**Kick-off: brushless servo motor for blade pitch**

A wind turbine builder is tendering for the motors that turn its blades. We want to offer a brushless servo motor with a holding brake and position feedback. Plan for 1,500 a year.

**Duty**
- 45 N m continuously at standstill, 140 N m for seconds, and 2,000 rpm.
- With the power off, it must hold 140 N m.
- The shaft end carries 2 kN across its middle and 0.7 kN along it, either way.
- Service life is 20 years, turning for 5 % of the time.

**Place**
- It turns with the turbine's hub, so it works in every attitude. Air is still, from -20 to +40 °C, with no supply for forced cooling.
- IP65 when plugged in. The gearbox side may be wet with oil.
- At most 65 kg, lifted from one hook.
- At most 500 mm behind the mounting face, and 175 mm from the shaft's axis to the top of the connector, without the cable's hood.
- Fitters bolt it to the gearbox from the motor's side with an ordinary socket. They must be able to change the brake while the motor stays on the gearbox.

**Fixed interfaces**
- IEC 60072 flange FF265: 300 outside, spigot 230 j6, four 14.5 holes on 265, on the diagonals.
- Shaft end 38 k6 x 80, key 10 x 8, M12 centre thread.
- Drive on a 565 V DC bus, 20 A continuous and 70 A peak. It reads a two-pole resolver and PTC thermistors.
- Brake supply 24 V, down to 21.6 V, at most 3 A.
- One rectangular heavy-duty connector, size 16 B, plugged in square to the shaft.

We machine, wind and assemble in house. Our suppliers cover castings, forgings, extrusions, sheet metal, pressings, plastics, rubber, springs, gears, circuit boards, heat treatment and coatings.

**Design reasoning**

## What the pitch duty asks

Peak torque and brake torque both pass through the shaft, so 140 N m is the base load. The 2 kN acts 40 in front of the mounting face. With bearing centres at 25.5 and 391, the front one carries 2 x 431 / 365.5 = 2.4 kN and the rear one 0.4 kN. Twenty years at 5 % is 8,800 hours of turning. Still air makes copper loss the limit on continuous torque.

## Choosing the layout

| Choice | Taken | Alternative | Why it loses |
|---|---|---|---|
| Body section | Cross, 190 over its flats, with rebated corners | Full 190 square | Its corners reach 95 from the centre lines; the gearbox bolts lie at 93.7, so it covers them |
| | | Round | M8 screws outside the 176 register need about 217 diameter, some 5 kg more aluminium |
| Winding | One coil on each of 12 teeth | Overlapping coils | End turns about twice as long, and they cross: more length, and insulation between the phases there |
| Brake | Between rotor and rear bearing | Behind the bearing | Easier to reach, but 70 more shaft overhangs and another sealed casing is needed |

In the cross, each gearbox bolt stands 30.7 from the nearest arm, enough for an M12 socket.

## 45 N m without a fan

The stack is 170 outside, 105 bore and 180 long, with eight poles. Each coil has 84 turns of 1.12 wire, four coils in parallel per phase. At 20 A, each wire carries 5 A, or 5.1 A/mm².

The bore carries 12 x 168 x 5 A = 10,080 A, or 30.6 kA/m. With about 0.8 T in the gap and a winding factor of 0.87, the shear is 15 kPa, which gives about 47 N m. At 70 A the teeth saturate; the estimate is 148 N m.

Copper loss is 12 x 5² x 0.98 ohm = 290 W with the windings near 145 °C. The housing has about 0.3 m² of surface, so at 12 W/m²K it runs some 80 K above the air. The coil that holds the brake open adds about 43 W when hot, or 12 K more. In 40 °C air the windings may then reach the 145 °C trip, so the housing needs cooling ribs. Their number, height and spacing have yet to be worked out for still air and every attitude.

The stack is shrunk into the housing with 0.25 interference. Only 0.2 MPa of pressure is needed to hold 140 N m at a friction of 0.1. Aluminium outgrows steel by 0.0019 per kelvin here, so the grip lasts to about 150 °C, and to 110 °C at the smallest fit of 0.17. In 40 °C air the housing may reach 132 °C, so at that fit the resin at both ends has to hold the stack. At 140 N m its bond to the housing sees about 0.05 MPa; that it lasts at this heat is to be tested.

The magnets sit in two groups 7.5 degrees apart, half of the 15 degree cogging period. Glue and a glass band hold them. The band is 103.4 outside, leaving a running gap of 0.8.

## Shaft and bearings

The weakest section in torsion is the 38 shaft end at its 5 deep keyway. Taken as a 33 round, it sees 20 MPa at 140 N m. At the keyway's end the 2 kN adds 2 x 35 = 70 N m of bending, another 20 MPa. Together they equal 40 MPa, or 120 with a notch factor of 3, against a fatigue strength above 300 for 42CrMo4.

The front bearing is a 6209, clamped in the flange by a plate and six M5 screws, so it takes thrust both ways. With the rear spring's 180 N and the rotor's weight of 150 N added along the axis, its equivalent load is about 3.1 kN. Against a rating near 33 kN, that is 10,000 hours at 2,000 rpm.

The rear 6007 floats under a wave spring, because the housing grows more than the shaft. It runs in a steel sleeve: a 62 seat cut straight into aluminium would open by about 0.05 over 80 K.

## Holding the blade with the power off

Twelve springs of 2.3 wire are pressed from 36 to 28 and give about 310 N each. On two faces at a mean radius of 52, with friction 0.4, they hold 3,720 x 2 x 0.4 x 0.052 = 155 N m. At friction 0.3, they hold 116 N m.

Holding 140 N m at 0.3 needs 4,490 N. The magnet's estimated pull, hot and at 21.6 V, is 5,300 N at the 0.3 gap but only 4,100 N at the 0.4 wear limit. Stronger springs would therefore leave a worn brake shut. The springs stay for now, but at low friction the blade may slip, so the brake needs a longer magnet with more turns at the same current, pulling well over 4,490 N at 0.4, and then stronger springs. The length limit leaves 50 for it. How much it takes depends on how far its steel saturates, which has yet to be worked out.

The armature, disc and brake body all pass over the 62 bearing. The shield therefore comes off with the whole brake, and the bearing stays on the shaft.

## Materials and processes at 1,500 a year

| Pieces | Material | Process and its demands |
|---|---|---|
| Housing | 6063-T6 | Extruded, bored, milled, anodised; one section throughout |
| Flange, rear shield, connector box | A356 | Gravity die cast, machined; drafted walls |
| Rear cover, badge, rating plate | 5052-H32 | Laser-cut; flat |
| Stator and rotor laminations | M400-50A | Progressive die; bonding varnish |
| Slot liners | PET film faced with aramid paper | Cut on steel-rule dies, creased hot |
| Warning and notice labels | PET | Cut on steel-rule dies |
| Coil formers, lead duct | PPS-GF40 | Injection moulded; 1° draft |
| Slot wedges; stator key | PPS-GF40; C45 | Sawn strip; sawn rod |
| Winding board | FR4 | Six layers, four heavy inner planes |
| Shaft | 42CrMo4 | Turned, hardened under the seal, ground |
| Balancing discs, resolver spacer | Stainless 303 | Turned |
| Clamp plate, resolver clamp | S355 | Laser-cut, zinc plated |
| Bearing sleeve | C45 | Turned, ground; honed after shrinking in |
| Brake body; armature | S235 | Turned and milled; laser-cut and ground |
| Friction plate; brake hub | C45 | Laser-cut and ground; turned and hobbed |
| Brake disc | 7075-T6 | Turned, broached |
| Brake springs; hollow screws | Spring steel; 42CrMo4 | Coiled; turned from hexagon bar |
| Resolver carrier | 6061-T6 | Turned |
| Box gasket; window grommet | Foam; EPDM | Die-cut; moulded |

The slot liners insulate the windings from the housing. Plain PET is usually rated for 130 °C, below the thermistors' 145 °C trip; with aramid paper on both faces it is rated for 155 °C.

Bought in: bearings, magnets, winding wire, resin, brake coil and linings, resolver, thermistors, connector insert, small plugs, seals, lifting eyes and standard fasteners.

## Leads and sealing

The winding board joins the coils in star. Three 6 mm² leads run from it through a moulded duct over the brake, then up through the housing's window to the insert. The thermistor wires have their own lane. Brake and resolver leads end in plugs under the rear cover, which pass through a slot in the shield.

Each housing joint has a 2.5 O-ring squeezed by about a fifth. The box gasket is squeezed by a third. The shaft seal turns its oil lip to the gearbox.

## Closing it, and opening it again

1. Wind the stator, solder its board, warm the housing to 150 °C, insert the stator, fit the duct and pot both ends.
2. Fit the connector and click in its contacts from below, while the rear is open.
3. Guide the rotor, with its flange and bearings, in from the front on a rod in the shaft's tail.
4. Slide on the shield with its brake. The sleeve finds the bearing before the spline teeth meet.
5. Fit the resolver, set its zero and close the cover.

A brake change reverses steps 5 and 4, with the rod holding the rotor against the magnets' pull. The service instructions have the blade locked first, as nothing else then holds it. On the gearbox the shaft can't be turned freely to mesh the teeth, so the new brake is held open on 24 V while its disc finds the hub.

## Check against the brief

- **45 and 140 N m, 2,000 rpm:** estimated at 47 and 148 N m; to be tested. In 40 °C air, 45 N m is missed for now: without cooling ribs the windings may reach the 145 °C trip; 70 A at 2,000 rpm takes an estimated 380 V of the 400 V that the bus can give.
- **Holding 140 N m:** 155 N m at friction 0.4; missed at 0.3, with 116 N m.
- **Brake supply:** 2.5 A at 20 °C and 2.97 A at -20 °C, with 9.6 ohm; a coil 2% lower would exceed the 3 A limit, so this isn't shown. The longer magnet's coil must be specified with at least 9.5 ohm at 20 °C, tolerance included; release at 21.6 V to be tested.
- **Shaft loads and life:** shaft strength met, 120 MPa against 300; bearing fatigue life met, 10,000 hours against 8,800; grease and seal life to be tested.
- **Mass:** 58 of 65 kg estimated, met as drawn; to be checked again with the ribs and the longer magnet.
- **Length and height:** 450 of 500 and 154 of 175, met.
- **Gearbox bolts:** met, with 30.7 to the nearest arm where an M12 socket needs about 13.
- **Brake change on the gearbox:** to be tested; the teeth must mesh, and the resolver must be set again, with a shaft that can't turn freely. How to set it there must be worked out before release.
- **One hook:** met. From one eye the motor would hang about 42 degrees askew, which makes fitting awkward. Two eyes therefore stand diagonally across the top, with the centre of mass midway between them, and a two-leg sling to the hook keeps the motor level. The fitting instructions ask for legs of at least 160: each then stays within 45 degrees and carries at most 41 kg, where an eye is rated for 100 kg.
- **Flange, shaft end, connector, drive inputs:** met, with 300 outside, spigot 230 j6 and four 14.5 holes on 265; 38 k6 x 80, key 10 x 8 and M12; a 16 B insert square to the shaft; a two-pole resolver and PTC thermistors.
- **IP65, oil on the gearbox side, -20 to +40 °C, all attitudes:** to be tested; FKM seals are near their cold limit, and if they leak there, a low-temperature grade must replace them.

One more weak spot remains. The phase leads have no slack, so the connector can be freed only with the rear open. Room for a loop in them has yet to be found.

The cooling ribs and the brake's longer magnet and stronger springs aren't yet in the model that follows, and they hold up its release.

design.py (build123d, millimetres) builds the pieces and their assembly, and ends with product, the parts list, where each made piece names the folder of its shop programs. Its other words: bodies: what moves as one, the first standing still; joins: how the copies of a body hold; joints: a tree, each at 0 in the pose drawn; after: joints that move first; stops: copies that meet at the end of a range; springs: their two ends; cables: drawn only; order: each copy with the way it comes from, and how far; show: about six seconds of the product at work; stands: false if it is held, hung or bolted down; mounted: what a wall, door or bench holds; part_of: the larger machine; in_place: wound, tied or threaded where it sits; carries: the load of its use; yearly: how many are made in a year; spec: the ratings, loads, sizes and flows of such a product; drives: what moves each axis; tolerances: datums, sizes and fits that matter, by piece. Part 1 of 3:

FILE: design.py
"""Flange-mounted brushless servo motor for blade pitch: 12 slots, 8 poles, spring-applied brake, resolver.

The shaft lies along x, and x = 0 is the mounting face. Round pieces are built with their own z along
the shaft, their x toward the far side and their y upward.
"""
import functools
import math

from build123d import *


# ---- General
PITCH = {3: 0.5, 4: 0.7, 5: 0.8, 6: 1.0, 8: 1.25, 12: 1.75}  # ISO coarse threads
CLEAR = {3: 3.4, 4: 4.5, 5: 5.5, 6: 6.6, 8: 9.0}  # ISO 273 medium
LEAD_IN, SMALL_EDGE = 0.5, 0.3
CAST_DRAFT = 2
POINT = math.tan(math.radians(31))  # height of a 118 degree drill point over its radius

# ---- Flange: IEC 60072 FF265
FLANGE_D, FLANGE_T = 300, 20
AXIS_Z = FLANGE_D / 2
BOLT_CIRCLE, BOLT_HOLE, BOLT_ANGLES = 265, 14.5, (45, 135, 225, 315)
SPIGOT_D, SPIGOT_H = 230, 4  # j6
DISH_D, DISH_FLOOR_D, DISH_X = 170, 156, 1
SEAL_D, SEAL_W = 55, 7  # DIN 3760 40 x 55 x 7, seat H8
SEAL_LIP_D, CLIP_ROOM_D, CLIP_ROOM_X = 47, 74, 11
FLANGE_WEB_X, FLANGE_HUB_D, FLANGE_POCKET_D, FLANGE_RIB = 12, 104, 155, 12
CLAMP_R, CLAMP_ANGLES, CSK_D = 59, range(30, 360, 60), 11.2  # ISO 10642 M5
CLAMP_PLATE_D, CLAMP_PLATE_BORE, CLAMP_PLATE_T = 134, 76, 6.35
BEARING_PROUD = 0.2  # the outer ring stands out of its seat, so that the plate squeezes it

# ---- Housing
BODY_W, FLAT_W, REBATE_R, EDGE_R = 190, 126, 10, 2
HOUSING_X, SHIELD_X, COVER_X, COVER_T = FLANGE_T, 420, 442, 7.94
HOUSING_L = SHIELD_X - HOUSING_X
TOP_Z = AXIS_Z + BODY_W / 2
GROOVES, GROOVE_PITCH, GROOVE_R, GROOVE_DEPTH = 5, 23, 3.969, 1
GROOVE_RUNS, GROOVE_RUNOUT_R = ((HOUSING_X, 40), (125, 335), (415, SHIELD_X)), 300  # the last run stops short of the top flat, where the box seals
LOBE_R, LOBE_ANGLE = 99.5, 57.5
FRONT_ANGLES = [LOBE_ANGLE + 90 * k for k in range(4)]
REAR_ANGLES = [90 - LOBE_ANGLE, 90 + LOBE_ANGLE, 270 - LOBE_ANGLE, 270 + LOBE_ANGLE]
COVER_ANGLES = [LOBE_ANGLE, 180 - LOBE_ANGLE, 180 + LOBE_ANGLE, 360 - LOBE_ANGLE]
CBORE_D, CBORE_DEPTH = 14.5, 9
LOBE_THREAD, LOBE_DRILL = 23, 28
REGISTER_D, REGISTER_DEPTH, REGISTER_L, REGISTER_PLAY = 176, 9, 8.5, 0.08  # H7 / f7
CORD, CORD_SQUEEZED, CORD_GROOVE_W, CORD_GROOVE_AT = 2.5, 2, 3.3, 2.2  # O-rings and their grooves
CORD_ROOT_D = REGISTER_D - 2 * CORD_SQUEEZED
CORD_FREE_D = 168  # the rings are stretched onto the roots of their grooves
EXTRUDED_BORE, RELIEF_D, RELIEF_TO, REAR_RELIEF_X = 166, 170.6, 70, 295  # nearly 2 a side is cut from the raw bore, and is left as the stack's shoulder
DOWEL_AT, DOWEL_D, DOWEL_L, DOWEL_TIGHT, DOWEL_LOOSE, DOWEL_HOLE = (44, -85), 5, 12, 4.98, 5.3, 8
EYES, EYE_THREAD, EYE_DRILL = ((297, -53), (103, 53)), 16, 20  # the centre of mass, at x = 200, lies midway between them
EYE_D, EYE_WIRE, EYE_H, EYE_COLLAR_D, EYE_COLLAR_H, EYE_SHANK = 36, 8, 18, 20, 6, 13  # DIN 580 M8
BADGE_X, BADGE_L, BADGE_H, PLATE_R = 100, 116, 40, 1
RATING_X, RATING_L, RATING_W = 78, 40, 38
BADGE_T, RATING_T = 0.91, 0.46  # each is stiff enough for its length to be tumbled
WARNING_X, WARNING_Y, WARNING_SIDE, WARNING_T = 128, -7, 36, 0.2
NOTICE_X, NOTICE_L, NOTICE_W = 153, 16, 22

# ---- Stator
SLOTS, STACK_X, SHEET, SHEETS = 12, 75, 0.5, 360
STACK_L = SHEET * SHEETS
STACK_END = STACK_X + STACK_L
STATOR_D, STATOR_BORE, STATOR_SHRINK = 170, 105, 0.25  # the housing is warmed to 150 C to take the stack, and still grips it at 145 C
STATOR_KEY_AT, STATOR_KEY_D, STACK_NOTCH_D, KEY_GROOVE_D = (0, -STATOR_D / 2), 4, 4.3, 4.6  # the key only clocks the stack
TOOTH_W, TOOTH_ROOT, TIP_BACK, SLOT_OPENING, SLOT_R = 14, 74.5, 55, 3.5, 1
HALF_SLOT = 180 / SLOTS
TOOTH_ANGLES = [360 * k / SLOTS for k in range(SLOTS)]
LINER_T, LINER_FROM, LINER_PROUD = 0.3, 55.5, 3  # liners and wedges stand out of both ends of the stack, and lap the formers
LINER_X, LINER_L = STACK_X - LINER_PROUD, STACK_L + 2 * LINER_PROUD
WEDGE_W, WEDGE_T = 13.8, 1.5
# With four coils in parallel and the magnets at 100 C, 20 A give 47 N m, and 70 A give 148 N m with the teeth in saturation; at 2000 rpm that takes 300 and 380 V.
COIL_FROM, COIL_GAP, WIRE_D, TURNS = 56.6, 3, 1.12, 84  # the gap is the winding needle's lane; filled with resin, it parts the phases
COIL_RISE = LINER_PROUD + 1  # the wire runs straight past the liner's end before it bends
COIL_TO, COIL_CORE_R = TOOTH_ROOT - LINER_T, TOOTH_W / 2 + LINER_T
TAIL_AT, TAIL_PAST = (68, 7), 1.5
FORMER_WALL, FORMER_CHEEK, FORMER_DRAFT, SADDLE_W = 2, 2.4, 1, TOOTH_W - 0.1
TONGUE_H, CHEEK_W, CHEEK_H, STANDOFF_W, STANDOFF_H, TAB_W = 20, 37, 24, 9, 28, 4
CHEEK_AT, FOOT_TO = TOOTH_ROOT + FORMER_CHEEK / 2, 82
PEG_AT, PEG_HOLE, PEG_TIGHT, PEG_L = (80, 4), 3, 0.04, 4  # behind the tooth's middle, where the yoke carries least flux
RESIN_BORE, FRONT_RESIN_H, REAR_RESIN_H = 106, 25, 35  # the rear resin covers the board and all its joints
BOARD_X, BOARD_D, BOARD_BORE, BOARD_T = STACK_END + STANDOFF_H, 164, 112, 2
TAIL_HOLE, PHASE_HOLE, TAB_HOLE, SENSOR_HOLE = 1.5, 3.7, 4, 3
PHASE_R, PHASE_ANGLES = 78, {"U": 113, "V": 105, "W": 97}
PTC_R, PTC_ANGLES, PTC_D, PTC_L = 61, (15, 45, 75), COIL_GAP - 0.1, 15  # in the lanes of three slots, each between two phases
SLEEVING_D, SLEEVING_H, SLEEVING_BEND, SENSOR_R = 2.4, 24.5, 2.5, 79  # the thermistors' own sleeved lead
DUCT_R, DUCT_WALL, DUCT_RIBS, DUCT_PLAY, TENON_H = 76.7, 1.6, (-36, 8, 28), 0.2, 2.4  # one lane for the phases and one for the thermistors
DUCT_FLOOR_X, DUCT_TO, DUCT_ROOT_R = 303, 384, DUCT_WALL / 2

# ---- Shaft and rotor
END_D, END_L, END_THREAD, END_DRILL = 38, 80, 28, 36  # IEC 60072 shaft end 38 k6 x 80; M12 as DIN 332 D, without its 60 degree seat
K5 = 0.01
TRACK_D, TRACK_TO = 40, 10
FRONT_BEARING, FRONT_BEARING_X = (45, 85, 19), 16  # 6209
REAR_BEARING, REAR_BEARING_X = (35, 62, 14), 384  # 6007: disc, armature and brake body pass over it
FRONT_BEARING_END, REAR_BEARING_END = FRONT_BEARING_X + FRONT_BEARING[2], REAR_BEARING_X + REAR_BEARING[2]
FLANGE_HUB_X = FRONT_BEARING_END - BEARING_PROUD
COLLAR_D, CORE_SEAT_D, CORE_SEAT_TO, HUB_SEAT_D = 56, 50, 272, 42
TAIL_D, TAIL_X, SHAFT_TO, TAIL_THREAD, TAIL_DRILL = 17, 403, 425, 18, 23
TAIL_KEY_W, TAIL_KEY_DEPTH, TAIL_KEY_X = 4, 2, 409  # clocks the resolver's rotor to the magnets
CLIPS = {50: (47, 2, 5.1, 6.9), 45: (42.5, 1.75, 4.7, 6.7), 42: (39.5, 1.75, 4.5, 6.5), 35: (33, 1.5, 3.9, 5.6)}  # DIN 471: groove, thickness, band, lug
CLIP_PLAY = 0.1
END_KEY, END_KEY_X, KEY_DEPTH, KEY_TIGHT = (10, 8, 70), -40, 5, 0.03  # DIN 6885 A in a P9 keyway
HUB_KEY, HUB_KEY_RISE = (12, 8, 32), 3.3  # DIN 6885 A
CORE_KEY_W, CORE_KEY_DEPTH, CORE_TAB_W, CORE_TAB_H, CORE_TAB_R = 8, 3, 7.9, 2.5, 0.5
POLES, SKEW, TILES = 8, 7.5, 3  # two magnet groups, one step apart
CORE_D, CORE_SHRINK, CORE_RIB_W, CORE_RIB_H, CORE_RIB_R, CORE_HOLE_D, CORE_HOLE_R = 92.5, 0.06, 3.2, 1, 0.3, 12, 35.5
CORE_BORE = CORE_SEAT_D - CORE_SHRINK
MAGNET_W, MAGNET_T, MAGNET_EDGE, MAGNET_GAP = 32, 5, 1.9, 0.3  # the gaps take up the tolerances of tiles and stack
MAGNET_PITCH = STACK_L / (2 * TILES)
MAGNET_L = MAGNET_PITCH - MAGNET_GAP
BAND_D, BAND_LAP = 103.4, 5
BAND_BORE = CORE_D + 2 * MAGNET_T
DISC_T, DISC_SHRINK, DISC_HUB_D, DISC_WEB = 10, 0.06, 66, 6  # balancing discs
SHIM_D, SHIM_T = 63, 1  # DIN 988; the core is stacked to its height within one sheet, and the shim is picked from 0.5 to 1.5

# ---- Rear shield and resolver
CUP_X, CUP_D, CUP_BORE, CUP_FLOOR_X = 378, 2 * (DUCT_R - DUCT_PLAY), 140, 386  # the cup carries the end of the lead duct
SHIELD_HUB_D, SHIELD_HUB_X, SHIELD_RIB_X, SHIELD_RIB = 94, 408, 405, 16
SHIELD_MOUTH_D, SHIELD_STEP_X, SHIELD_LIP_D = 159, 424, 64
SLEEVE_D, SLEEVE_L, SLEEVE_PROUD, SLEEVE_SHRINK, SLEEVE_PLAY = 70, 26, 3, 0.1, 0.02  # the bore is sized last, with the sleeve shrunk in
SLEEVE_MOUTH = (1, 2)  # wide and long: it picks up the bearing 6 before the brake's teeth meet
SLEEVE_X = CUP_X - SLEEVE_PROUD
COVER_CORD_BORE, COVER_THREAD, COVER_DRILL = CORD_ROOT_D, 14, 18
THREE_ANGLES = (30, 150, 270)  # ribs, brake screws and carrier screws
WAVE_D, WAVE_BORE, WAVE_T, WAVE_ROOM, WAVE_PRESS, WAVES = 61, 52, 0.6, 3.5, 0.3, 4
CARRIER_X = REAR_BEARING_END + WAVE_ROOM
CARRIER_T, CARRIER_SCREW_R, CARRIER_BORE, CARRIER_BARREL_D, CARRIER_THREAD, CARRIER_DRILL = 5, 41, 46, 72, 13, 17
RESOLVER_X, RESOLVER_D, RESOLVER_L, RESOLVER_BORE, RESOLVER_ROTOR_D = 406, 52, 20, 33, 32.4
RESOLVER_END, RESOLVER_LEAD_R = RESOLVER_X + RESOLVER_L, 21
CLEAT_R, CLEAT_ANGLES, CLEAT_THREAD, CLEAT_DRILL = 30.5, (0, 180), 11, 14
CLEAT_D, CLEAT_BORE, CLEAT_T, RESOLVER_PROUD = 74, 48, 3.04, 0.3  # the ring squeezes the resolver and clears the carrier
CARRIER_END = RESOLVER_END - RESOLVER_PROUD
SPACER_D, SPACER_BORE, PILOT_PLAY, TAIL_WASHER_T = 24, 17.2, 0.04, 4
GROMMET_D, GROMMET_L, GROMMET_COLLAR = 8, 6, (11, 2)
PASSAGE, PASSAGE_R, PASSAGE_AT, PASSAGE_ANGLE, PASSAGE_X = (21, 30), 8, 70.5, 78, 392  # lets the two plugs through, from the window to the room under the cover
SOCKET_X, SOCKET_Z, SOCKET_L, SOCKET_T, PLUG_L, PLUG_IN, CLIP_HOLE = 437, 44, 17, 7.4, 14, 7, 4
RESOLVER_SOCKET_W, BRAKE_SOCKET_W, CLEAT_TAB, CLEAT_TAB_R = 13, 7, (29, 51), 4  # both sockets clip into a tab of the resolver's clamp

# ---- Brake: 12 springs of 310 N, two faces at a mean radius of 52, friction 0.4: 155 N m; hot and at 21.6 V the magnet pulls 5300 N, and lifts up to a gap of 0.4
BRAKE_D, BRAKE_BORE, BRAKE_L, BRAKE_GAP = 148, 64, 40, 0.3
BRAKE_X = CUP_X - BRAKE_L
ARMATURE_D, ARMATURE_BORE, ARMATURE_T, NOTCH_W = 146, 66, 12, 10.6
LINING_D, LINING_BORE, LINING_T = 117, 91, 3
CARRIER_WEB, DISC_BOSS_D, DISC_BOSS_L = 4, 82, 17
FRICTION_BORE, FRICTION_T = DISC_BOSS_D + 1.5, 7.6  # the bore keeps the free disc within 0.75 of the axis
ARMATURE_X = BRAKE_X - BRAKE_GAP - ARMATURE_T
WEB_END = ARMATURE_X - LINING_T
FRICTION_END = WEB_END - CARRIER_WEB - LINING_T
FRICTION_X = FRICTION_END - FRICTION_T
COIL_GROOVE, COIL_GROOVE_DEPTH, BRAKE_COIL_L = (92, 117), 28, 27
SPRINGS, SPRING_R, SPRING_POCKET, SPRING_D, SPRING_WIRE = 12, 66.25, 12.7, 12, 2.3  # in the outer pole, four between each two screws
SPRING_COILS, SPRING_FREE, SPRING_FITTED = 8, 36, 28
SPRING_ANGLES = [a + 120 * k / (SPRINGS // 3 + 1) for a in THREE_ANGLES for k in range(1, SPRINGS // 3 + 1)]
BRAKE_SCREW_R, BRAKE_THREAD, BRAKE_DRILL = 66, 15, 20
HOLLOW_D, HOLLOW_PITCH, HOLLOW_BORE, HOLLOW_AF, HOLLOW_HEAD, HOLLOW_L = 10, 1, 6.4, 11.112, 5, 36
HOLLOW_THREAD, HOLLOW_TIP, HOLLOW_TAP, HOLLOW_DRILL = 15, 0.8, 17, 21
BRAKE_LEAD_R, BRAKE_LEAD_HOLE = 54.3, 13  # the wires leave the back of the coil, through the body and the shield
HUB_X, HUB_L, HUB_EDGE, HUB_PLAY, MODULE, TEETH, SPLINE_PLAY = 291, 34, 1, 0.03, 2, 34, 0.1
HUB_CONE, DISC_CONE = 4.5, 4  # lead-ins to the roots of both splines
DUST_RING_TO, DUST_RING_T, DUST_RING_LIP = 346, 1.5, 1.2

# ---- Connector
BOX_X, BOX_W, BOX_L, BOX_H, BOX_R, BOX_DRAFT = 394, 52, 126, 44, 8, 1
BOX_SEAM_Z, BOX_SEAM_STEP = 22, 0.6
RIM_INSET, RIM_H, RIM_WALL = 3, 8, 3
LUG_AT, LUG_D, LUG_H = (16.5, -76.5), 17, 18
BOX_FLOOR, BOX_SPOT_D, BOX_SPOT, LEDGE_Z, LEDGE_W, POST_W = 9, 10, 1, 38, 1, 7.5
WINDOW, WINDOW_R = (30, 64), 7
BOX_SCREWS = [(sx * 11.5, sy * 49.5) for sx in (-1, 1) for sy in (-1, 1)]
BOX_THREAD, BOX_DRILL = 14, 18
GASKET, GASKET_R, GASKET_T, GASKET_ROOM, GASKET_MARGIN = (44, 118), 7, 2, 1.35, 2  # closed-cell EPDM, squeezed by a third
COLLAR_WALL, COLLAR_LIP, COLLAR_LIP_T, COLLAR_PAST, COLLAR_DRAFT = 1.5, 1.5, 1.3, 0.5, 0.5  # the window's grommet
HOOD_SEAL_T = 1.5
INSERT_SCREWS = [(sx * 13.5, sy * 38.75) for sx in (-1, 1) for sy in (-1, 1)]  # size 16 B: 27 x 77.5
INSERT_THREAD, INSERT_DRILL, INSERT_EAR_T = 10, 13, 2
MODULE_W, MODULE_PITCH, MODULE_UP, MODULE_DOWN, MODULE_FLOOR = 27, 14.65, 21, 14, 10
RESOLVER_Y, SIGNAL_Y = MODULE_PITCH / 2, 1.5 * MODULE_PITCH
POWER_Y = -MODULE_PITCH
POWER_PINS = [(sx * 6.5, sy * MODULE_PITCH / 2) for sx, sy in ((-1, -1), (1, 1), (-1, 1), (1, -1))]  # U, V, W and a spare
SIGNAL_PINS = [(sx * 6.5, sy * 3.2) for sx in (-1, 1) for sy in (-1, 1)]
POWER_PIN, SIGNAL_PIN, SCREENED_PIN = (6, 7.5), (2.5, 3.6), (9.6, 11)  # pin and crimp barrel
EARTH_AT, EARTH_LEAD_Y, EARTH_LUG_T, EARTH_LUG_H, EARTH_BLOCK_H = (0, 47.5), 37, 1, 9, 6  # on a spot masked from the anodising, clear of the insert's end
EARTH_ROOM, EARTH_WASHER_T, EARTH_THREAD, EARTH_DRILL = 12, 0.6, 12, 15
PHASE_LEAD_D, WIRE_LEAD_D, SENSOR_LEAD_D, RESOLVER_LEAD_D = 4.6, 1.7, 1.1, 3.6


# ---- Shared geometry
def polar(r, angle):
    return r * math.cos(math.radians(angle)), r * math.sin(math.radians(angle))


def turned_by(point, angle):
    c, s = polar(1, angle)
    return point[0] * c - point[1] * s, point[0] * s + point[1] * c


def on_circle(r, angles, z=0):
    return [(*polar(r, a), z) for a in angles]


def outline(corners, plane=Plane.XY):
    """A closed outline through corners (x, y) or (x, y, radius)."""
    with BuildSketch(plane) as sketch:
        Polygon(*[c[:2] for c in corners], align=None)
        for x, y, radius in [c for c in corners if len(c) > 2]:
            fillet(sketch.vertices().sort_by_distance((x, y, 0))[0], radius)
    return sketch.sketch


def half_section(corners):
    """The (radius, z) section of a round piece."""
    return outline(corners, Plane.XZ)


def ring_section(bore, outside, length, edge=LEAD_IN, start=0):
    r, R, end = bore / 2, outside / 2, start + length
    if not edge:
        return half_section([(r, start), (R, start), (R, end), (r, end)])
    return half_section([(r + edge, start), (R - edge, start), (R, start + edge), (R, end - edge),
                         (R - edge, end), (r + edge, end), (r, end - edge), (r, start + edge)])


def drilled(d, depth):
    """The room of a blind drilled hole, from z = 0 downward."""
    with BuildPart() as hole:
        revolve(half_section([(0, 0), (d / 2, 0), (d / 2, -depth), (0, -depth - d / 2 * POINT)]), Axis.Z)
    return hole.part


def core_hole(d, pitch=None):
    return round(d - (pitch or PITCH[d]) + 0.001, 1)


def tapped(d, thread, depth, pitch=None):
    """The room of a blind tapped hole, from z = 0 downward."""
    r, core = d / 2, core_hole(d, pitch) / 2
    with BuildPart() as hole:
        revolve(half_section([(0, 0), (r + 0.3, 0), (r, -0.3), (r, -thread), (core, -thread), (core, -depth),
                              (0, -depth - core * POINT)]), Axis.Z)
    return hole.part


def under(z):
    """The plane of a face at height z that looks down; a place (x, y) is (x, -y) on it."""
    return Plane((0, 0, z), (1, 0, 0), (0, 0, -1))


def looking_down(places, z):
    return [Location(under(z)) * Pos(p[0], -p[1]) for p in places]


def body_corners(grow=0):
    """The cross of the housing: four flats and four rounded rebates."""
    w, f = BODY_W / 2 + grow, FLAT_W / 2 + grow
    quarter = [(w, f, EDGE_R + grow), (f, f, REBATE_R - grow), (f, w, EDGE_R + grow)]
    return [(*turned_by(c, 90 * k), c[2]) for k in range(4) for c in quarter]


def groove_offsets():
    return [(k - (GROOVES - 1) / 2) * GROOVE_PITCH for k in range(GROOVES)]


def register_corners(face, way):
    """The spigot that enters the housing, with its O-ring groove, from the joint face outward."""
    r, root = (REGISTER_D - REGISTER_PLAY) / 2, CORD_ROOT_D / 2
    steps = [(r, 0), (r, CORD_GROOVE_AT), (root, CORD_GROOVE_AT), (root, CORD_GROOVE_AT + CORD_GROOVE_W),
             (r, CORD_GROOVE_AT + CORD_GROOVE_W), (r, REGISTER_L - 1), (r - 1, REGISTER_L)]
    return [(radius, face + way * z) for radius, z in steps]


# ---- Flange
def flange_front():
    """From the seal seat across the dish and the spigot to the rim."""
    return [(SEAL_D / 2 + LEAD_IN, DISH_X), (DISH_FLOOR_D / 2, DISH_X), (DISH_D / 2, -SPIGOT_H), (SPIGOT_D / 2 - 1, -SPIGOT_H),
            (SPIGOT_D / 2, 1 - SPIGOT_H), (SPIGOT_D / 2, 0), (FLANGE_D / 2 - 1, 0), (FLANGE_D / 2, 1)]


def flange_back():
    """From the rim over the register to the face of the bearing hub."""
    return [(FLANGE_D / 2, FLANGE_T - 1), (FLANGE_D / 2 - 1, FLANGE_T), *register_corners(FLANGE_T, 1),
            (CLAMP_PLATE_D / 2 + 1 + FLANGE_HUB_X - FLANGE_T - REGISTER_L, FLANGE_T + REGISTER_L), (CLAMP_PLATE_D / 2 + 1, FLANGE_HUB_X)]


def flange_bore():
    """From the hub's face through the bearing seat (H6) and the circlip's room to the seal seat."""
    seat, seal_end = FRONT_BEARING[1] / 2, DISH_X + SEAL_W
    return [(seat + 1, FLANGE_HUB_X), (seat, FLANGE_HUB_X - 1), (seat, FRONT_BEARING_X), (CLIP_ROOM_D / 2, FRONT_BEARING_X),
            (CLIP_ROOM_D / 2, CLIP_ROOM_X), (SEAL_LIP_D / 2, CLIP_ROOM_X), (SEAL_LIP_D / 2, seal_end), (SEAL_D / 2, seal_end), (SEAL_D / 2, DISH_X + LEAD_IN)]


def ribbed_pockets(hub, outside, rib, angles, top, floor):
    """Cast pockets round a hub, parted by ribs at the angles."""
    with BuildPart() as pockets:
        with BuildSketch(Plane.XY.offset(top).rotated((0, 0, angles[0]))) as plan:
            Circle(outside / 2)
            Circle(hub / 2, mode=Mode.SUBTRACT)
            with PolarLocations(outside / 2, len(angles)):
                Rectangle(outside - hub / 2, rib, mode=Mode.SUBTRACT)
            fillet(plan.vertices(), 5)
        extrude(amount=floor - top, taper=CAST_DRAFT)
        fillet(pockets.edges().group_by(Axis.Z)[0], 3)
    return pockets.part


def flange_pockets():
    return ribbed_pockets(FLANGE_HUB_D, FLANGE_POCKET_D, FLANGE_RIB, CLAMP_ANGLES, FRONT_BEARING_END + 3, FLANGE_WEB_X)


def make_flange():
    with BuildPart() as flange:
        revolve(half_section(flange_front() + flange_back() + flange_bore()), Axis.Z)
        add(flange_pockets(), mode=Mode.SUBTRACT)
        with Locations(*on_circle(BOLT_CIRCLE / 2, BOLT_ANGLES)):
            Hole(BOLT_HOLE / 2, FLANGE_T + 1)
        with Locations(*looking_down(on_circle(LOBE_R, FRONT_ANGLES), -SPIGOT_H)):
            CounterBoreHole(CLEAR[8] / 2, CBORE_D / 2, CBORE_DEPTH, SPIGOT_H + FLANGE_T)
        mouths = flange.edges().filter_by(GeomType.CIRCLE).filter_by(lambda e: round(2 * e.radius, 1) in (BOLT_HOLE, CBORE_D))
        chamfer([e for e in mouths if round(e.arc_center.Z) in (-SPIGOT_H, 0, FLANGE_T)], SMALL_EDGE)
        with Locations(*looking_down(on_circle(CLAMP_R, CLAMP_ANGLES), DISH_X)):
            CounterSinkHole(CLEAR[5] / 2, CSK_D / 2, FRONT_BEARING_END, 90)
        with Locations((*DOWEL_AT, FLANGE_T)):
            add(drilled(DOWEL_LOOSE, DOWEL_HOLE), mode=Mode.SUBTRACT)
    return flange.part


def make_clamp_plate():
    with BuildPart() as plate:
        with BuildSketch():
            Circle(CLAMP_PLATE_D / 2)
            Circle(CLAMP_PLATE_BORE / 2, mode=Mode.SUBTRACT)
        extrude(amount=CLAMP_PLATE_T)
        with Locations(*on_circle(CLAMP_R, CLAMP_ANGLES)):
            Hole(5 / 2)
    return plate.part


# ---- Housing, rear shield and cover
def groove_runout():
    """How far a groove's run-out reaches, and how far it rises, to clear the flat."""
    rise = GROOVE_DEPTH + 0.2
    return math.sqrt(GROOVE_RUNOUT_R ** 2 - (GROOVE_RUNOUT_R - rise) ** 2), rise


def housing_groove(start, end):
    """One groove of the flat that looks along +x; it runs out at each end that lies inside the housing's length."""
    x, sweep_angle = BODY_W / 2 - GROOVE_DEPTH + GROOVE_R, math.degrees(math.asin(groove_runout()[0] / GROOVE_RUNOUT_R))
    with BuildPart() as groove:
        for place, way in ((start, -1), (end, 1)):
            with BuildSketch(Plane.XY.offset(place - HOUSING_X)) as section, Locations((x, 0)):
                Circle(GROOVE_R)
            if HOUSING_X < place < SHIELD_X:
                revolve(section.sketch, Axis((x + GROOVE_RUNOUT_R, 0, place - HOUSING_X), (0, way, 0)), sweep_angle)
        extrude(section.sketch, start - end)
    return groove.part


def housing_mouth():
    """The lead-in and register at an end of the housing, as (radius, depth)."""
    return [(REGISTER_D / 2 + 0.7, 0), (REGISTER_D / 2, 1.5), (REGISTER_D / 2, REGISTER_DEPTH)]


def key_groove():
    """The extruded groove for the stator's key, open to the bore."""
    with BuildSketch() as groove:
        SlotCenterPoint((0, -EXTRUDED_BORE / 2), STATOR_KEY_AT, KEY_GROOVE_D)
    return groove.sketch


def housing_top(x, y):
    """A place on the top flat, with its x along the shaft."""
    return Location(Plane((y, BODY_W / 2, x - HOUSING_X), (0, 0, 1), (0, 1, 0)))


def make_housing():
    seat, relief, raw = (STATOR_D - STATOR_SHRINK) / 2, RELIEF_D / 2, EXTRUDED_BORE / 2
    front, shoulder, rear = (x - HOUSING_X for x in (RELIEF_TO, STACK_END, REAR_RELIEF_X))
    bore = [(0, 0), *housing_mouth(), (relief, REGISTER_DEPTH), (relief, front), (seat, front + 1),
            (seat, shoulder), (raw, shoulder), (raw, rear), (relief, rear + relief - raw),
            (relief, HOUSING_L - REGISTER_DEPTH), *[(r, HOUSING_L - depth) for r, depth in reversed(housing_mouth())], (0, HOUSING_L)]
    with BuildPart() as housing:
        with BuildSketch():
            add(outline(body_corners()))
            add(key_groove(), mode=Mode.SUBTRACT)
        extrude(amount=HOUSING_L)
        revolve(half_section(bore), Axis.Z, mode=Mode.SUBTRACT)
        for run, flats in zip(GROOVE_RUNS, (4, 4, 3)):
            with PolarLocations(0, flats, 180, 90 * flats), Locations(*[(0, y) for y in groove_offsets()]):
                add(housing_groove(*run), mode=Mode.SUBTRACT)
        with Locations(*looking_down(on_circle(LOBE_R, FRONT_ANGLES), 0), *on_circle(LOBE_R, REAR_ANGLES, HOUSING_L)):
            add(tapped(8, LOBE_THREAD, LOBE_DRILL), mode=Mode.SUBTRACT)
        with Locations(*looking_down([DOWEL_AT], 0), (*DOWEL_AT, HOUSING_L)):
            add(drilled(DOWEL_TIGHT, DOWEL_HOLE), mode=Mode.SUBTRACT)
        with Locations(*[housing_top(x, y) for x, y in EYES]):
            add(tapped(8, EYE_THREAD, EYE_DRILL), mode=Mode.SUBTRACT)
        with Locations(*[housing_top(BOX_X + x, y) for x, y in BOX_SCREWS]):
            add(tapped(5, BOX_THREAD, BOX_DRILL), mode=Mode.SUBTRACT)
        with Locations(housing_top(BOX_X + EARTH_AT[0], EARTH_AT[1])):
            add(tapped(5, EARTH_THREAD, EARTH_DRILL), mode=Mode.SUBTRACT)
        with BuildSketch(Plane(housing_top(BOX_X, 0))):
            RectangleRounded(*WINDOW, WINDOW_R)
        extrude(amount=-BODY_W / 4, mode=Mode.SUBTRACT)
    return housing.part


def shield_bore():
    """From the cup's face through the sleeve's seat (H7) and the carrier's pilot, with z = 0 at the joint face."""
    face, floor, hub = CUP_X - SHIELD_X, SLEEVE_X + SLEEVE_L - SHIELD_X, SHIELD_HUB_X - SHIELD_X
    seat, lip = (SLEEVE_D - SLEEVE_SHRINK) / 2, SHIELD_LIP_D / 2
    return [(seat + 1, face), (seat, face + 1), (seat, floor), (lip, floor), (lip, hub - LEAD_IN), (lip + LEAD_IN, hub)]


def shield_outside():
    """From the joint face over the register to the face that carries the brake."""
    face = CUP_X - SHIELD_X
    return [*register_corners(0, -1), (CUP_D / 2, -REGISTER_L), (CUP_D / 2, face + 1), (CUP_D / 2 - 1, face)]


def shield_room(hub_x=SHIELD_HUB_X, top_x=COVER_X + 3):
    """The cast room behind the shield: mouth, cup, and three pockets between the ribs."""
    lean = math.tan(math.radians(CAST_DRAFT))
    hub, top, step, rib = (x - SHIELD_X for x in (hub_x, top_x, SHIELD_STEP_X, SHIELD_RIB_X))
    mouth, cup, boss = SHIELD_MOUTH_D / 2, CUP_BORE / 2, SHIELD_HUB_D / 2
    with BuildPart() as room:
        revolve(half_section([(0, hub), (boss - (hub - rib) * lean, hub), (boss, rib), (cup, rib), (cup + (step - rib) * lean, step, 2),
                              (mouth, step, 3), (mouth + (top - step) * lean, top), (0, top)]), Axis.Z)
        add(ribbed_pockets(SHIELD_HUB_D, CUP_BORE, SHIELD_RIB, THREE_ANGLES, rib, CUP_FLOOR_X - SHIELD_X))
    return room.part


def make_rear_shield():
    back, face, hub = COVER_X - SHIELD_X, CUP_X - SHIELD_X, SHIELD_HUB_X - SHIELD_X
    with BuildPart() as shield:
        with BuildSketch():
            add(outline(body_corners()))
            with PolarLocations(BODY_W / 2 - GROOVE_DEPTH + GROOVE_R, 4), Locations(*[(0, y) for y in groove_offsets()]):
                Circle(GROOVE_R, mode=Mode.SUBTRACT)
        extrude(amount=back)
        revolve(half_section([(0, 0), *shield_outside(), (0, face)]), Axis.Z)
        add(shield_room(), mode=Mode.SUBTRACT)
        revolve(half_section([(0, face), *shield_bore(), (0, hub)]), Axis.Z, mode=Mode.SUBTRACT)
        revolve(ring_section(COVER_CORD_BORE, COVER_CORD_BORE + 2 * CORD_GROOVE_W, CORD_SQUEEZED, 0, back - CORD_SQUEEZED), Axis.Z, mode=Mode.SUBTRACT)
        with Locations(*on_circle(LOBE_R, REAR_ANGLES, back)):
            CounterBoreHole(CLEAR[8] / 2, CBORE_D / 2, CBORE_DEPTH, back)
        with Locations(*on_circle(LOBE_R, COVER_ANGLES, back)):
            add(tapped(5, COVER_THREAD, COVER_DRILL), mode=Mode.SUBTRACT)
        with Locations(*on_circle(CARRIER_SCREW_R, THREE_ANGLES, hub)):
            add(tapped(5, CARRIER_THREAD, CARRIER_DRILL), mode=Mode.SUBTRACT)
        with Locations(*looking_down(on_circle(BRAKE_SCREW_R, THREE_ANGLES), face)):
            add(tapped(6, BRAKE_THREAD, BRAKE_DRILL), mode=Mode.SUBTRACT)
        with Locations(*looking_down([DOWEL_AT], 0)):
            add(drilled(DOWEL_LOOSE, DOWEL_HOLE), mode=Mode.SUBTRACT)
        with BuildSketch(Plane.XY.offset(PASSAGE_X - SHIELD_X)), PolarLocations(PASSAGE_AT, 1, PASSAGE_ANGLE):
            RectangleRounded(*PASSAGE, PASSAGE_R)
        extrude(amount=COVER_X - PASSAGE_X, mode=Mode.SUBTRACT)
        with Locations(*looking_down([(BRAKE_LEAD_R, 0)], face)):
            Hole(BRAKE_LEAD_HOLE / 2, CUP_FLOOR_X - CUP_X + 4)
    return shield.part


def sleeve_bore():
    """From the mouth to the rear end."""
    r, (wide, long) = (REAR_BEARING[1] + SLEEVE_PLAY) / 2, SLEEVE_MOUTH
    return [(r + wide, 0), (r, long), (r, SLEEVE_L - LEAD_IN), (r + LEAD_IN, SLEEVE_L)]


def make_bearing_sleeve():
    R = SLEEVE_D / 2
    with BuildPart() as sleeve:
        revolve(half_section([*sleeve_bore(), (R - LEAD_IN, SLEEVE_L), (R, SLEEVE_L - LEAD_IN), (R, LEAD_IN), (R - LEAD_IN, 0)]), Axis.Z)
    return sleeve.part


def make_rear_cover():
    with BuildPart() as cover:
        extrude(outline(body_corners()), COVER_T)
        with Locations(*on_circle(LOBE_R, COVER_ANGLES, COVER_T)):
            CounterSinkHole(CLEAR[5] / 2, CSK_D / 2, counter_sink_angle=90)
    return cover.part


def carrier_outside():
    """From the nose that presses the wave spring, over the flange, to the end of the barrel; z = 0 at the flange's seat."""
    nose, end, r, R = CARRIER_X - SHIELD_HUB_X, CARRIER_END - SHIELD_HUB_X, (SHIELD_LIP_D - PILOT_PLAY) / 2, SHIELD_HUB_D / 2
    barrel = CARRIER_BARREL_D / 2
    return [(r - LEAD_IN, nose), (r, nose + LEAD_IN), (r, 0), (R - LEAD_IN, 0), (R, LEAD_IN), (R, CARRIER_T - LEAD_IN),
            (R - LEAD_IN, CARRIER_T), (barrel, CARRIER_T), (barrel, end - LEAD_IN), (barrel - LEAD_IN, end)]


def carrier_inside():
    nose, floor, end = (x - SHIELD_HUB_X for x in (CARRIER_X, RESOLVER_X, CARRIER_END))
    seat, r = (RESOLVER_D + PILOT_PLAY) / 2, CARRIER_BORE / 2
    return [(seat + 0.3, end), (seat, end - 0.3), (seat, floor), (r, floor), (r, nose + LEAD_IN), (r + LEAD_IN, nose)]


def make_resolver_carrier():
    with BuildPart() as carrier:
        revolve(half_section(carrier_outside() + carrier_inside()), Axis.Z)
        with Locations(*on_circle(CARRIER_SCREW_R, THREE_ANGLES)):
            Hole(CLEAR[5] / 2)
        with Locations(*on_circle(CLEAT_R, CLEAT_ANGLES, CARRIER_END - SHIELD_HUB_X)):
            add(tapped(4, CLEAT_THREAD, CLEAT_DRILL), mode=Mode.SUBTRACT)
    return carrier.part


def clip_holes():
    return [(y, SOCKET_Z) for y in (RESOLVER_Y, SIGNAL_Y)]


def make_resolver_clamp():
    with BuildPart() as clamp:
        with BuildSketch():
            Circle(CLEAT_D / 2)
            RectangleRounded(*CLEAT_TAB, CLEAT_TAB_R, align=(Align.MIN, Align.MIN))
            Circle(CLEAT_BORE / 2, mode=Mode.SUBTRACT)
        extrude(amount=CLEAT_T)
        with Locations(*on_circle(CLEAT_R, CLEAT_ANGLES)):
            Hole(CLEAR[4] / 2)
        with Locations(*clip_holes()):
            Hole(CLIP_HOLE / 2)
    return clamp.part


def make_resolver_spacer():
    with BuildPart() as spacer:
        revolve(ring_section(SPACER_BORE, SPACER_D, RESOLVER_X - TAIL_X, SMALL_EDGE), Axis.Z)
    return spacer.part


# ---- Stator; teeth point along x, and a slot's own x is its centre line
def beside_slot(u, v):
    """A point u along the next tooth and v off its middle, seen from the slot."""
    return turned_by((u, -v), HALF_SLOT)


def mirrored(corners):
    """Half an outline that ends on the x axis, and its other half."""
    return corners + [(c[0], -c[1], *c[2:]) for c in reversed(corners[:-1])]


def slot_wall(inset):
    root, flank, radius = TOOTH_ROOT - inset, TOOTH_W / 2 + inset, SLOT_R - inset
    return [(*beside_slot(root, flank), radius), (root / polar(1, HALF_SLOT)[0], 0, radius)]


def slot_corners():
    c, s = polar(1, HALF_SLOT)
    return mirrored([(STATOR_BORE / 2 - 1.5, SLOT_OPENING / 2), (TIP_BACK, SLOT_OPENING / 2),
                     (TIP_BACK, (TIP_BACK * s - TOOTH_W / 2) / c), *slot_wall(0)])


def peg_places():
    return [(PEG_AT[0], side * PEG_AT[1]) for side in (-1, 1)]


def make_stator_lamination():
    with BuildPart() as lamination:
        with BuildSketch():
            Circle(STATOR_D / 2)
            Circle(STATOR_BORE / 2, mode=Mode.SUBTRACT)
            with PolarLocations(0, SLOTS, HALF_SLOT):
                add(outline(slot_corners()), mode=Mode.SUBTRACT)
            with Locations(STATOR_KEY_AT):
                Circle(STACK_NOTCH_D / 2, mode=Mode.SUBTRACT)
            with PolarLocations(0, SLOTS), Locations(*peg_places()):
                Circle(PEG_HOLE / 2, mode=Mode.SUBTRACT)
        extrude(amount=SHEET)
    return lamination.part


def make_stator_key():  # half in the stack's notch and half in the housing's groove
    with BuildPart() as rod:
        with BuildSketch():
            Circle(STATOR_KEY_D / 2)
        extrude(amount=STACK_L)
    return rod.part


def make_slot_liner():
    outer, inner = (mirrored([beside_slot(LINER_FROM, TOOTH_W / 2 + inset), *slot_wall(inset)]) for inset in (0, LINER_T))
    with BuildPart() as liner:
        extrude(outline(outer + inner[::-1]), LINER_L, dir=(0, 0, 1))
    return liner.part


def make_slot_wedge():
    with BuildPart() as wedge:
        with BuildSketch():
            Rectangle(WEDGE_T, WEDGE_W)
        extrude(amount=LINER_L)
    return wedge.part


def coil_width(u):
    """From the tooth's middle to the coil's outside, u along the tooth."""
    c, s = polar(1, HALF_SLOT)
    return (u * s - COIL_GAP / 2) / c


def saddle_section(inset, u):
    """The arch that the coil is wound over, across the tooth at u; its flanks lie under the ends of the liners."""
    half, top = SADDLE_W / 2 - inset, COIL_RISE + COIL_CORE_R - inset
    crown = half - top * math.tan(math.radians(FORMER_DRAFT))
    return outline([(-half, 0), (half, 0), (crown, top, crown - 0.1), (-crown, top, crown - 0.1)], Plane.YZ.offset(u))


@functools.cache
def former_body():
    """The saddle, with a tongue toward the bore and a cheek behind the liners; the cheek's stand-off carries the board, and its tab locates it."""
    with BuildPart() as body:
        for u, width, height in ((COIL_FROM - FORMER_CHEEK / 2, TOOTH_W, TONGUE_H), (CHEEK_AT, CHEEK_W, CHEEK_H)):
            with BuildSketch(), Locations((u, 0)):
                Rectangle(FORMER_CHEEK, width)
            extrude(amount=height, taper=FORMER_DRAFT)
            fillet(body.edges(Select.LAST).group_by(Axis.Z)[-1].filter_by(Axis.X), 5)
        for width, height in ((STANDOFF_W, STANDOFF_H), (TAB_W, STANDOFF_H + BOARD_T + TAIL_PAST)):
            with BuildSketch(), Locations((CHEEK_AT, 0)):
                Rectangle(FORMER_CHEEK, width)
            extrude(amount=height, taper=FORMER_DRAFT)
        extrude(saddle_section(0, COIL_FROM - 1), CHEEK_AT - COIL_FROM + 1, dir=(1, 0, 0))
        with BuildSketch(), Locations(((CHEEK_AT + FOOT_TO) / 2, 0)):
            Rectangle(FOOT_TO - CHEEK_AT, TOOTH_W)
        extrude(amount=FORMER_WALL, taper=FORMER_DRAFT)
    return body.part


def make_coil_former():
    with BuildPart() as former:
        add(former_body())
        extrude(saddle_section(FORMER_WALL, COIL_FROM), TOOTH_ROOT - COIL_FROM, dir=(1, 0, 0), mode=Mode.SUBTRACT)
        with BuildSketch(), Locations(*peg_places()):
            Circle((PEG_HOLE + PEG_TIGHT) / 2)
        extrude(amount=-PEG_L)
        chamfer(former.edges().group_by(Axis.Z)[0], LEAD_IN)
    return former.part


def tail_places():
    return [(TAIL_AT[0], side * TAIL_AT[1]) for side in (-1, 1)]


def make_coil():
    side = [(COIL_FROM, COIL_CORE_R), (COIL_TO, COIL_CORE_R, SLOT_R - LINER_T), (COIL_TO, coil_width(COIL_TO)), (COIL_FROM, coil_width(COIL_FROM))]
    front, rear = -COIL_RISE, STACK_L + COIL_RISE
    with BuildPart() as coil:
        extrude(outline(side, Plane.XY.offset(front)), rear - front, dir=(0, 0, 1))
        mirror(about=Plane.XZ)
        for z, way in ((front, -1), (rear, 1)):
            revolve(outline(side, Plane.XY.offset(z)), Axis((0, 0, z), (way, 0, 0)), 180)
        with BuildSketch(Plane.XY.offset(rear + COIL_CORE_R)), Locations(*tail_places()):
            Circle(WIRE_D / 2)
        extrude(amount=STANDOFF_H + BOARD_T + TAIL_PAST - COIL_RISE - COIL_CORE_R)
    return coil.part


@functools.cache
def make_thermistor():  # three beads in series on one sleeved lead, as it lies in the resin
    first, middle, last = PTC_ANGLES
    bend = math.degrees(SLEEVING_BEND / PTC_R)
    with BuildPart() as thermistor:
        with BuildLine() as lead:
            over = ThreePointArc(*on_circle(PTC_R, (first - bend, middle, last - bend), SLEEVING_H))
            out = TangentArc(over @ 1, (*polar(PTC_R + SLEEVING_BEND, last), SLEEVING_H), tangent=over % 1)
            along = Line(out @ 1, (*polar(SENSOR_R - SLEEVING_BEND, last), SLEEVING_H))
            up = TangentArc(along @ 1, (*polar(SENSOR_R, last), SLEEVING_H + SLEEVING_BEND), tangent=along % 1)
            Line(up @ 1, (*polar(SENSOR_R, last), REAR_RESIN_H + 1))
        with BuildSketch(Plane(over @ 0, z_dir=over % 0)):
            Circle(SLEEVING_D / 2)
        sweep(path=lead.wire())
        beads = [*on_circle(PTC_R, (first, middle)), *on_circle(PTC_R + 2 * SLEEVING_BEND, [last])]
        with Locations(*beads):
            Cylinder(PTC_D / 2, PTC_L, align=(Align.CENTER, Align.CENTER, Align.MAX))
            Cylinder(SLEEVING_D / 2 - 0.2, SLEEVING_H, align=(Align.CENTER, Align.CENTER, Align.MIN))
    return thermistor.part


def potting(outside):
    """The resin round the coil ends, from the stack's face; outside is the housing's bore as (radius, z)."""
    ends = (COIL_FROM - 0.6, TOOTH_ROOT + 0.6)
    side = [(ends[0], 0), (ends[1], 0), *[(u, coil_width(u)) for u in reversed(ends)]]
    with BuildPart() as coil_end:
        extrude(outline(side), COIL_RISE, dir=(0, 0, 1))
        mirror(about=Plane.XZ)
        revolve(outline(side, Plane.XY.offset(COIL_RISE)), Axis((0, 0, COIL_RISE), (1, 0, 0)), 180)
        add(former_body())
    with BuildPart() as resin:
        revolve(half_section([(RESIN_BORE / 2, 0), *outside, (RESIN_BORE / 2, outside[-1][1])]), Axis.Z)
        with BuildSketch():
            RegularPolygon(ends[1] + 0.3, SLOTS, major_radius=False, rotation=HALF_SLOT)
            Circle(TIP_BACK - 0.2, mode=Mode.SUBTRACT)
        extrude(amount=LINER_PROUD, mode=Mode.SUBTRACT)
        with PolarLocations(0, SLOTS):
            add(coil_end.part, mode=Mode.SUBTRACT)
    return resin.part


def make_front_potting():
    seat, relief, step = (STATOR_D - STATOR_SHRINK) / 2, RELIEF_D / 2, STACK_X - RELIEF_TO
    return potting([(seat, 0), (seat, step - 1), (relief, step), (relief, FRONT_RESIN_H)])


def make_rear_potting():
    with BuildPart() as resin:
        add(potting([(EXTRUDED_BORE / 2, 0), (EXTRUDED_BORE / 2, REAR_RESIN_H)]))
        with BuildSketch():
            add(key_groove())
            Circle(EXTRUDED_BORE / 2 - 0.5, mode=Mode.SUBTRACT)
        extrude(amount=REAR_RESIN_H)
        revolve(ring_section(BOARD_BORE, BOARD_D, BOARD_T, 0, STANDOFF_H), Axis.Z, mode=Mode.SUBTRACT)
        with BuildSketch(Plane.XY.offset(COIL_RISE + COIL_CORE_R)), PolarLocations(0, SLOTS), Locations(*tail_places()):
            Circle(WIRE_D / 2)
        extrude(amount=STANDOFF_H + BOARD_T + TAIL_PAST - COIL_RISE - COIL_CORE_R, mode=Mode.SUBTRACT)
        with BuildSketch(Plane.XY.offset(STANDOFF_H - TAIL_PAST)), Locations(*on_circle(PHASE_R, PHASE_ANGLES.values())):
            Circle(PHASE_LEAD_D / 2)
        extrude(amount=REAR_RESIN_H, mode=Mode.SUBTRACT)
        add(make_thermistor(), mode=Mode.SUBTRACT)
        with Locations((0, 0, STANDOFF_H)):
            add(make_lead_duct(), mode=Mode.SUBTRACT)
    return resin.part


def plain_holes():
    """The board's holes without copper, as (place, diameter): for the formers' tabs, the duct's tenons and the thermistors' lead."""
    tenons = [(x, math.sqrt((DUCT_R + TENON_H / 2) ** 2 - x * x)) for x in DUCT_RIBS[1:]]
    return [*[(place, TAB_HOLE) for place in [polar(CHEEK_AT, a) for a in TOOTH_ANGLES] + tenons], (polar(SENSOR_R, PTC_ANGLES[-1]), SENSOR_HOLE)]


def make_winding_board():  # joins the coils in star
    with BuildPart() as board:
        with BuildSketch():
            Circle(BOARD_D / 2)
            Circle(BOARD_BORE / 2, mode=Mode.SUBTRACT)
            with PolarLocations(0, SLOTS), Locations(*tail_places()):
                Circle(TAIL_HOLE / 2, mode=Mode.SUBTRACT)
            with Locations(*on_circle(PHASE_R, PHASE_ANGLES.values())):
                Circle(PHASE_HOLE / 2, mode=Mode.SUBTRACT)
            for place, diameter in plain_holes():
                with Locations(place):
                    Circle(diameter / 2, mode=Mode.SUBTRACT)
        extrude(amount=BOARD_T)
    return board.part


@functools.cache
def make_lead_duct():  # holds the leads against the top of the bore, from the board to the window; z = 0 is the board's underside
    floor, step, end = (x - BOARD_X for x in (DUCT_FLOOR_X, REAR_RELIEF_X, DUCT_TO))
    top, low, high = DUCT_R + DUCT_WALL, EXTRUDED_BORE / 2 - 1, RELIEF_D / 2 - DUCT_PLAY
    side = [(DUCT_R, 0), (DUCT_R + TENON_H, LEAD_IN), (DUCT_R + TENON_H, BOARD_T), (low, BOARD_T + 0.1), (low, step), (high, step + 4),
            (high, end - 7), (top, end), (DUCT_R, end)]
    with BuildPart() as duct:
        for x in DUCT_RIBS:
            foot = math.sqrt(DUCT_R ** 2 - (abs(x) + DUCT_WALL) ** 2)
            with BuildSketch(Plane((x, foot, end / 2), (1, 0, 0), (0, 1, 0))):
                Rectangle(DUCT_WALL + 0.2, end + 2)
            extrude(amount=high - DUCT_R + 4, taper=FORMER_DRAFT)
        with BuildSketch(Plane.XY.offset(floor)):
            Circle(top)
            with Locations((DUCT_RIBS[0], 0)):
                Rectangle(DUCT_RIBS[-1] - DUCT_RIBS[0], high, align=(Align.MIN, Align.MIN), mode=Mode.INTERSECT)
        extrude(amount=end - floor)
        roots = [e for e in duct.edges() if floor + 1 < (e @ 0.5).Z < end - 1 and abs(math.hypot((e @ 0.5).X, (e @ 0.5).Y) - top) < 0.01]
        fillet(roots, DUCT_ROOT_R)
        revolve(half_section(side), Axis.Z, mode=Mode.INTERSECT)
        with Locations((DUCT_RIBS[0], DUCT_R, 0)):
            Box(2 * DUCT_WALL, DUCT_R, 2 * BOARD_T, mode=Mode.SUBTRACT)
    return duct.part


# ---- Shaft and rotor; the keyways look along +x of the piece
def shaft_steps():
    """(diameter, from, to, lead-in at the front, lead-in at the rear)."""
    return [(END_D + K5, -END_L, 0, 1.5, 0), (TRACK_D, 0, TRACK_TO, LEAD_IN, 0), (FRONT_BEARING[0] + K5, TRACK_TO, FRONT_BEARING_END, LEAD_IN, 0),
            (COLLAR_D, FRONT_BEARING_END, STACK_X - DISC_T, LEAD_IN, LEAD_IN), (CORE_SEAT_D, STACK_X - DISC_T, CORE_SEAT_TO, 0, 1),
            (HUB_SEAT_D, CORE_SEAT_TO, REAR_BEARING_X, 0, LEAD_IN), (REAR_BEARING[0] + K5, REAR_BEARING_X, TAIL_X, 0, LEAD_IN),
            (TAIL_D, TAIL_X, SHAFT_TO, 0, LEAD_IN)]

def clip_places():
    """(shaft size, the face that the circlip bears on, the way it lies from there)."""
    return [(FRONT_BEARING[0], FRONT_BEARING_X, -1), (HUB_SEAT_D, HUB_X, -1), (HUB_SEAT_D, HUB_X + HUB_L, 1), (REAR_BEARING[0], REAR_BEARING_END, 1),
            (CORE_SEAT_D, STACK_END + DISC_T + SHIM_T, 1)]


def clip_grooves():
    """(diameter, from, width)."""
    return [(CLIPS[d][0], min(face, face + way * (CLIPS[d][1] + CLIP_PLAY)), CLIPS[d][1] + CLIP_PLAY) for d, face, way in clip_places()]


def keyways():
    """(width, from, to, height of the floor over the axis)."""
    hub = HUB_X + HUB_L / 2
    return [(END_KEY[0] - KEY_TIGHT, END_KEY_X - END_KEY[2] / 2, END_KEY_X + END_KEY[2] / 2, END_D / 2 - KEY_DEPTH),
            (CORE_KEY_W, STACK_X - DISC_WEB, CORE_SEAT_TO + CORE_KEY_W, CORE_SEAT_D / 2 - CORE_KEY_DEPTH),
            (HUB_KEY[0], hub - HUB_KEY[2] / 2, hub + HUB_KEY[2] / 2, HUB_SEAT_D / 2 - KEY_DEPTH),
            (TAIL_KEY_W, TAIL_KEY_X, SHAFT_TO + TAIL_KEY_W, TAIL_D / 2 - TAIL_KEY_DEPTH)]


def shaft_corners(steps):
    corners = []
    for d, start, end, front, rear in steps:
        corners += [(d / 2 - front, start), (d / 2, start + front)] if front else [(d / 2, start)]
        corners += [(d / 2, end - rear), (d / 2 - rear, end)] if rear else [(d / 2, end)]
    return corners


def make_shaft():
    with BuildPart() as shaft:
        revolve(half_section([(0, -END_L), *shaft_corners(shaft_steps()), (0, SHAFT_TO)]), Axis.Z)
        for d, start, width in clip_grooves():
            revolve(ring_section(d, COLLAR_D, width, 0, start), Axis.Z, mode=Mode.SUBTRACT)
        for width, start, end, floor in keyways():
            with BuildSketch(Plane((floor, 0, (start + end) / 2), (0, 0, 1), (1, 0, 0))):
                SlotOverall(end - start, width)
            extrude(amount=COLLAR_D / 2, mode=Mode.SUBTRACT)
        with Locations(under(-END_L)):
            add(tapped(12, END_THREAD, END_DRILL), mode=Mode.SUBTRACT)
        with Locations((0, 0, SHAFT_TO)):
            add(tapped(8, TAIL_THREAD, TAIL_DRILL), mode=Mode.SUBTRACT)
    return shaft.part


def make_rotor_lamination():  # the poles lie half the skew off the tab, so turning half the stack over gives the skew
    with BuildPart() as lamination:
        with BuildSketch():
            Circle(CORE_D / 2)
            with PolarLocations(CORE_D / 2, POLES, SKEW / 2 + 180 / POLES):
                RectangleRounded(2 * CORE_RIB_H, CORE_RIB_W, CORE_RIB_R)
            with PolarLocations(CORE_HOLE_R, POLES, SKEW / 2):
                Circle(CORE_HOLE_D / 2, mode=Mode.SUBTRACT)
            Circle(CORE_BORE / 2, mode=Mode.SUBTRACT)
            with Locations((CORE_SEAT_D / 2, 0)):
                RectangleRounded(2 * CORE_TAB_H, CORE_TAB_W, CORE_TAB_R)
        extrude(amount=SHEET)
    return lamination.part


def make_magnet():
    r, half = CORE_D / 2, MAGNET_W / 2
    foot = math.sqrt(r * r - half * half)
    with BuildPart() as magnet:
        with BuildSketch():
            with BuildLine():
                ThreePointArc((foot, -half), (r, 0), (foot, half))
                Line((foot, half), (foot + MAGNET_EDGE, half))
                ThreePointArc((foot + MAGNET_EDGE, half), (r + MAGNET_T, 0), (foot + MAGNET_EDGE, -half))
                Line((foot + MAGNET_EDGE, -half), (foot, -half))
            make_face()
        extrude(amount=MAGNET_L, dir=(0, 0, 1))
    return magnet.part


def make_rotor_band():
    with BuildPart() as band:
        revolve(ring_section(BAND_BORE, BAND_D, STACK_L + 2 * BAND_LAP, 0), Axis.Z)
    return band.part


def disc_outside():
    """From the face on the core, over the rim that takes the band and the web that takes the balancing holes, to the end of the hub."""
    rim, hub, e = (BAND_BORE - PILOT_PLAY) / 2, DISC_HUB_D / 2, LEAD_IN
    return [(rim - e, 0), (rim, e), (rim, DISC_WEB - e), (rim - e, DISC_WEB), (hub, DISC_WEB), (hub, DISC_T - e), (hub - e, DISC_T)]


def make_balancing_disc():
    bore = (CORE_SEAT_D - DISC_SHRINK) / 2
    with BuildPart() as disc:
        revolve(half_section([*disc_outside(), (bore + 1, DISC_T), (bore, DISC_T - 1), (bore, 1), (bore + 1, 0)]), Axis.Z)
    return disc.part


# ---- Brake
def brake_pilot():
    """The recess that centres the brake on the bearing sleeve, from its floor to its mouth."""
    r = (SLEEVE_D + PILOT_PLAY) / 2
    return [(r, BRAKE_L - SLEEVE_PROUD - 0.5), (r, BRAKE_L - LEAD_IN), (r + LEAD_IN, BRAKE_L)]


def make_brake_body():
    with BuildPart() as body:
        revolve(ring_section(BRAKE_BORE, BRAKE_D, BRAKE_L), Axis.Z)
        revolve(ring_section(*COIL_GROOVE, COIL_GROOVE_DEPTH, 0), Axis.Z, mode=Mode.SUBTRACT)
        revolve(half_section([(0, brake_pilot()[0][1]), *brake_pilot(), (0, BRAKE_L)]), Axis.Z, mode=Mode.SUBTRACT)
        with Locations(*looking_down(on_circle(SPRING_R, SPRING_ANGLES), 0)):
            Hole(SPRING_POCKET / 2, SPRING_FITTED - BRAKE_GAP)
        with Locations(*looking_down(on_circle(BRAKE_SCREW_R, THREE_ANGLES), 0)):
            add(tapped(HOLLOW_D, HOLLOW_TAP, HOLLOW_DRILL, HOLLOW_PITCH), mode=Mode.SUBTRACT)
            Hole(CLEAR[6] / 2)
        with Locations((BRAKE_LEAD_R, 0)):
            Hole(GROMMET_D / 2)
    return body.part


def make_brake_coil():
    with BuildPart() as coil:
        revolve(ring_section(COIL_GROOVE[0] + 0.3, COIL_GROOVE[1] - 0.3, BRAKE_COIL_L), Axis.Z)
    return coil.part


def make_brake_spring():
    with BuildPart() as spring:
        revolve(ring_section(SPRING_D - 2 * SPRING_WIRE, SPRING_D, SPRING_FITTED, 0), Axis.Z)
    return spring.part


def make_armature():
    with BuildPart() as armature:
        with BuildSketch():
            Circle(ARMATURE_D / 2)
            Circle(ARMATURE_BORE / 2, mode=Mode.SUBTRACT)
            with PolarLocations(BRAKE_SCREW_R + NOTCH_W, len(THREE_ANGLES), THREE_ANGLES[0]):
                SlotCenterToCenter(2 * NOTCH_W, NOTCH_W, mode=Mode.SUBTRACT)
        extrude(amount=ARMATURE_T)
    return armature.part


def make_friction_plate():
    with BuildPart() as plate:
        revolve(ring_section(FRICTION_BORE, BRAKE_D, FRICTION_T, 0), Axis.Z)
        with Locations(*on_circle(BRAKE_SCREW_R, THREE_ANGLES)):
            Hole(CLEAR[6] / 2)
    return plate.part
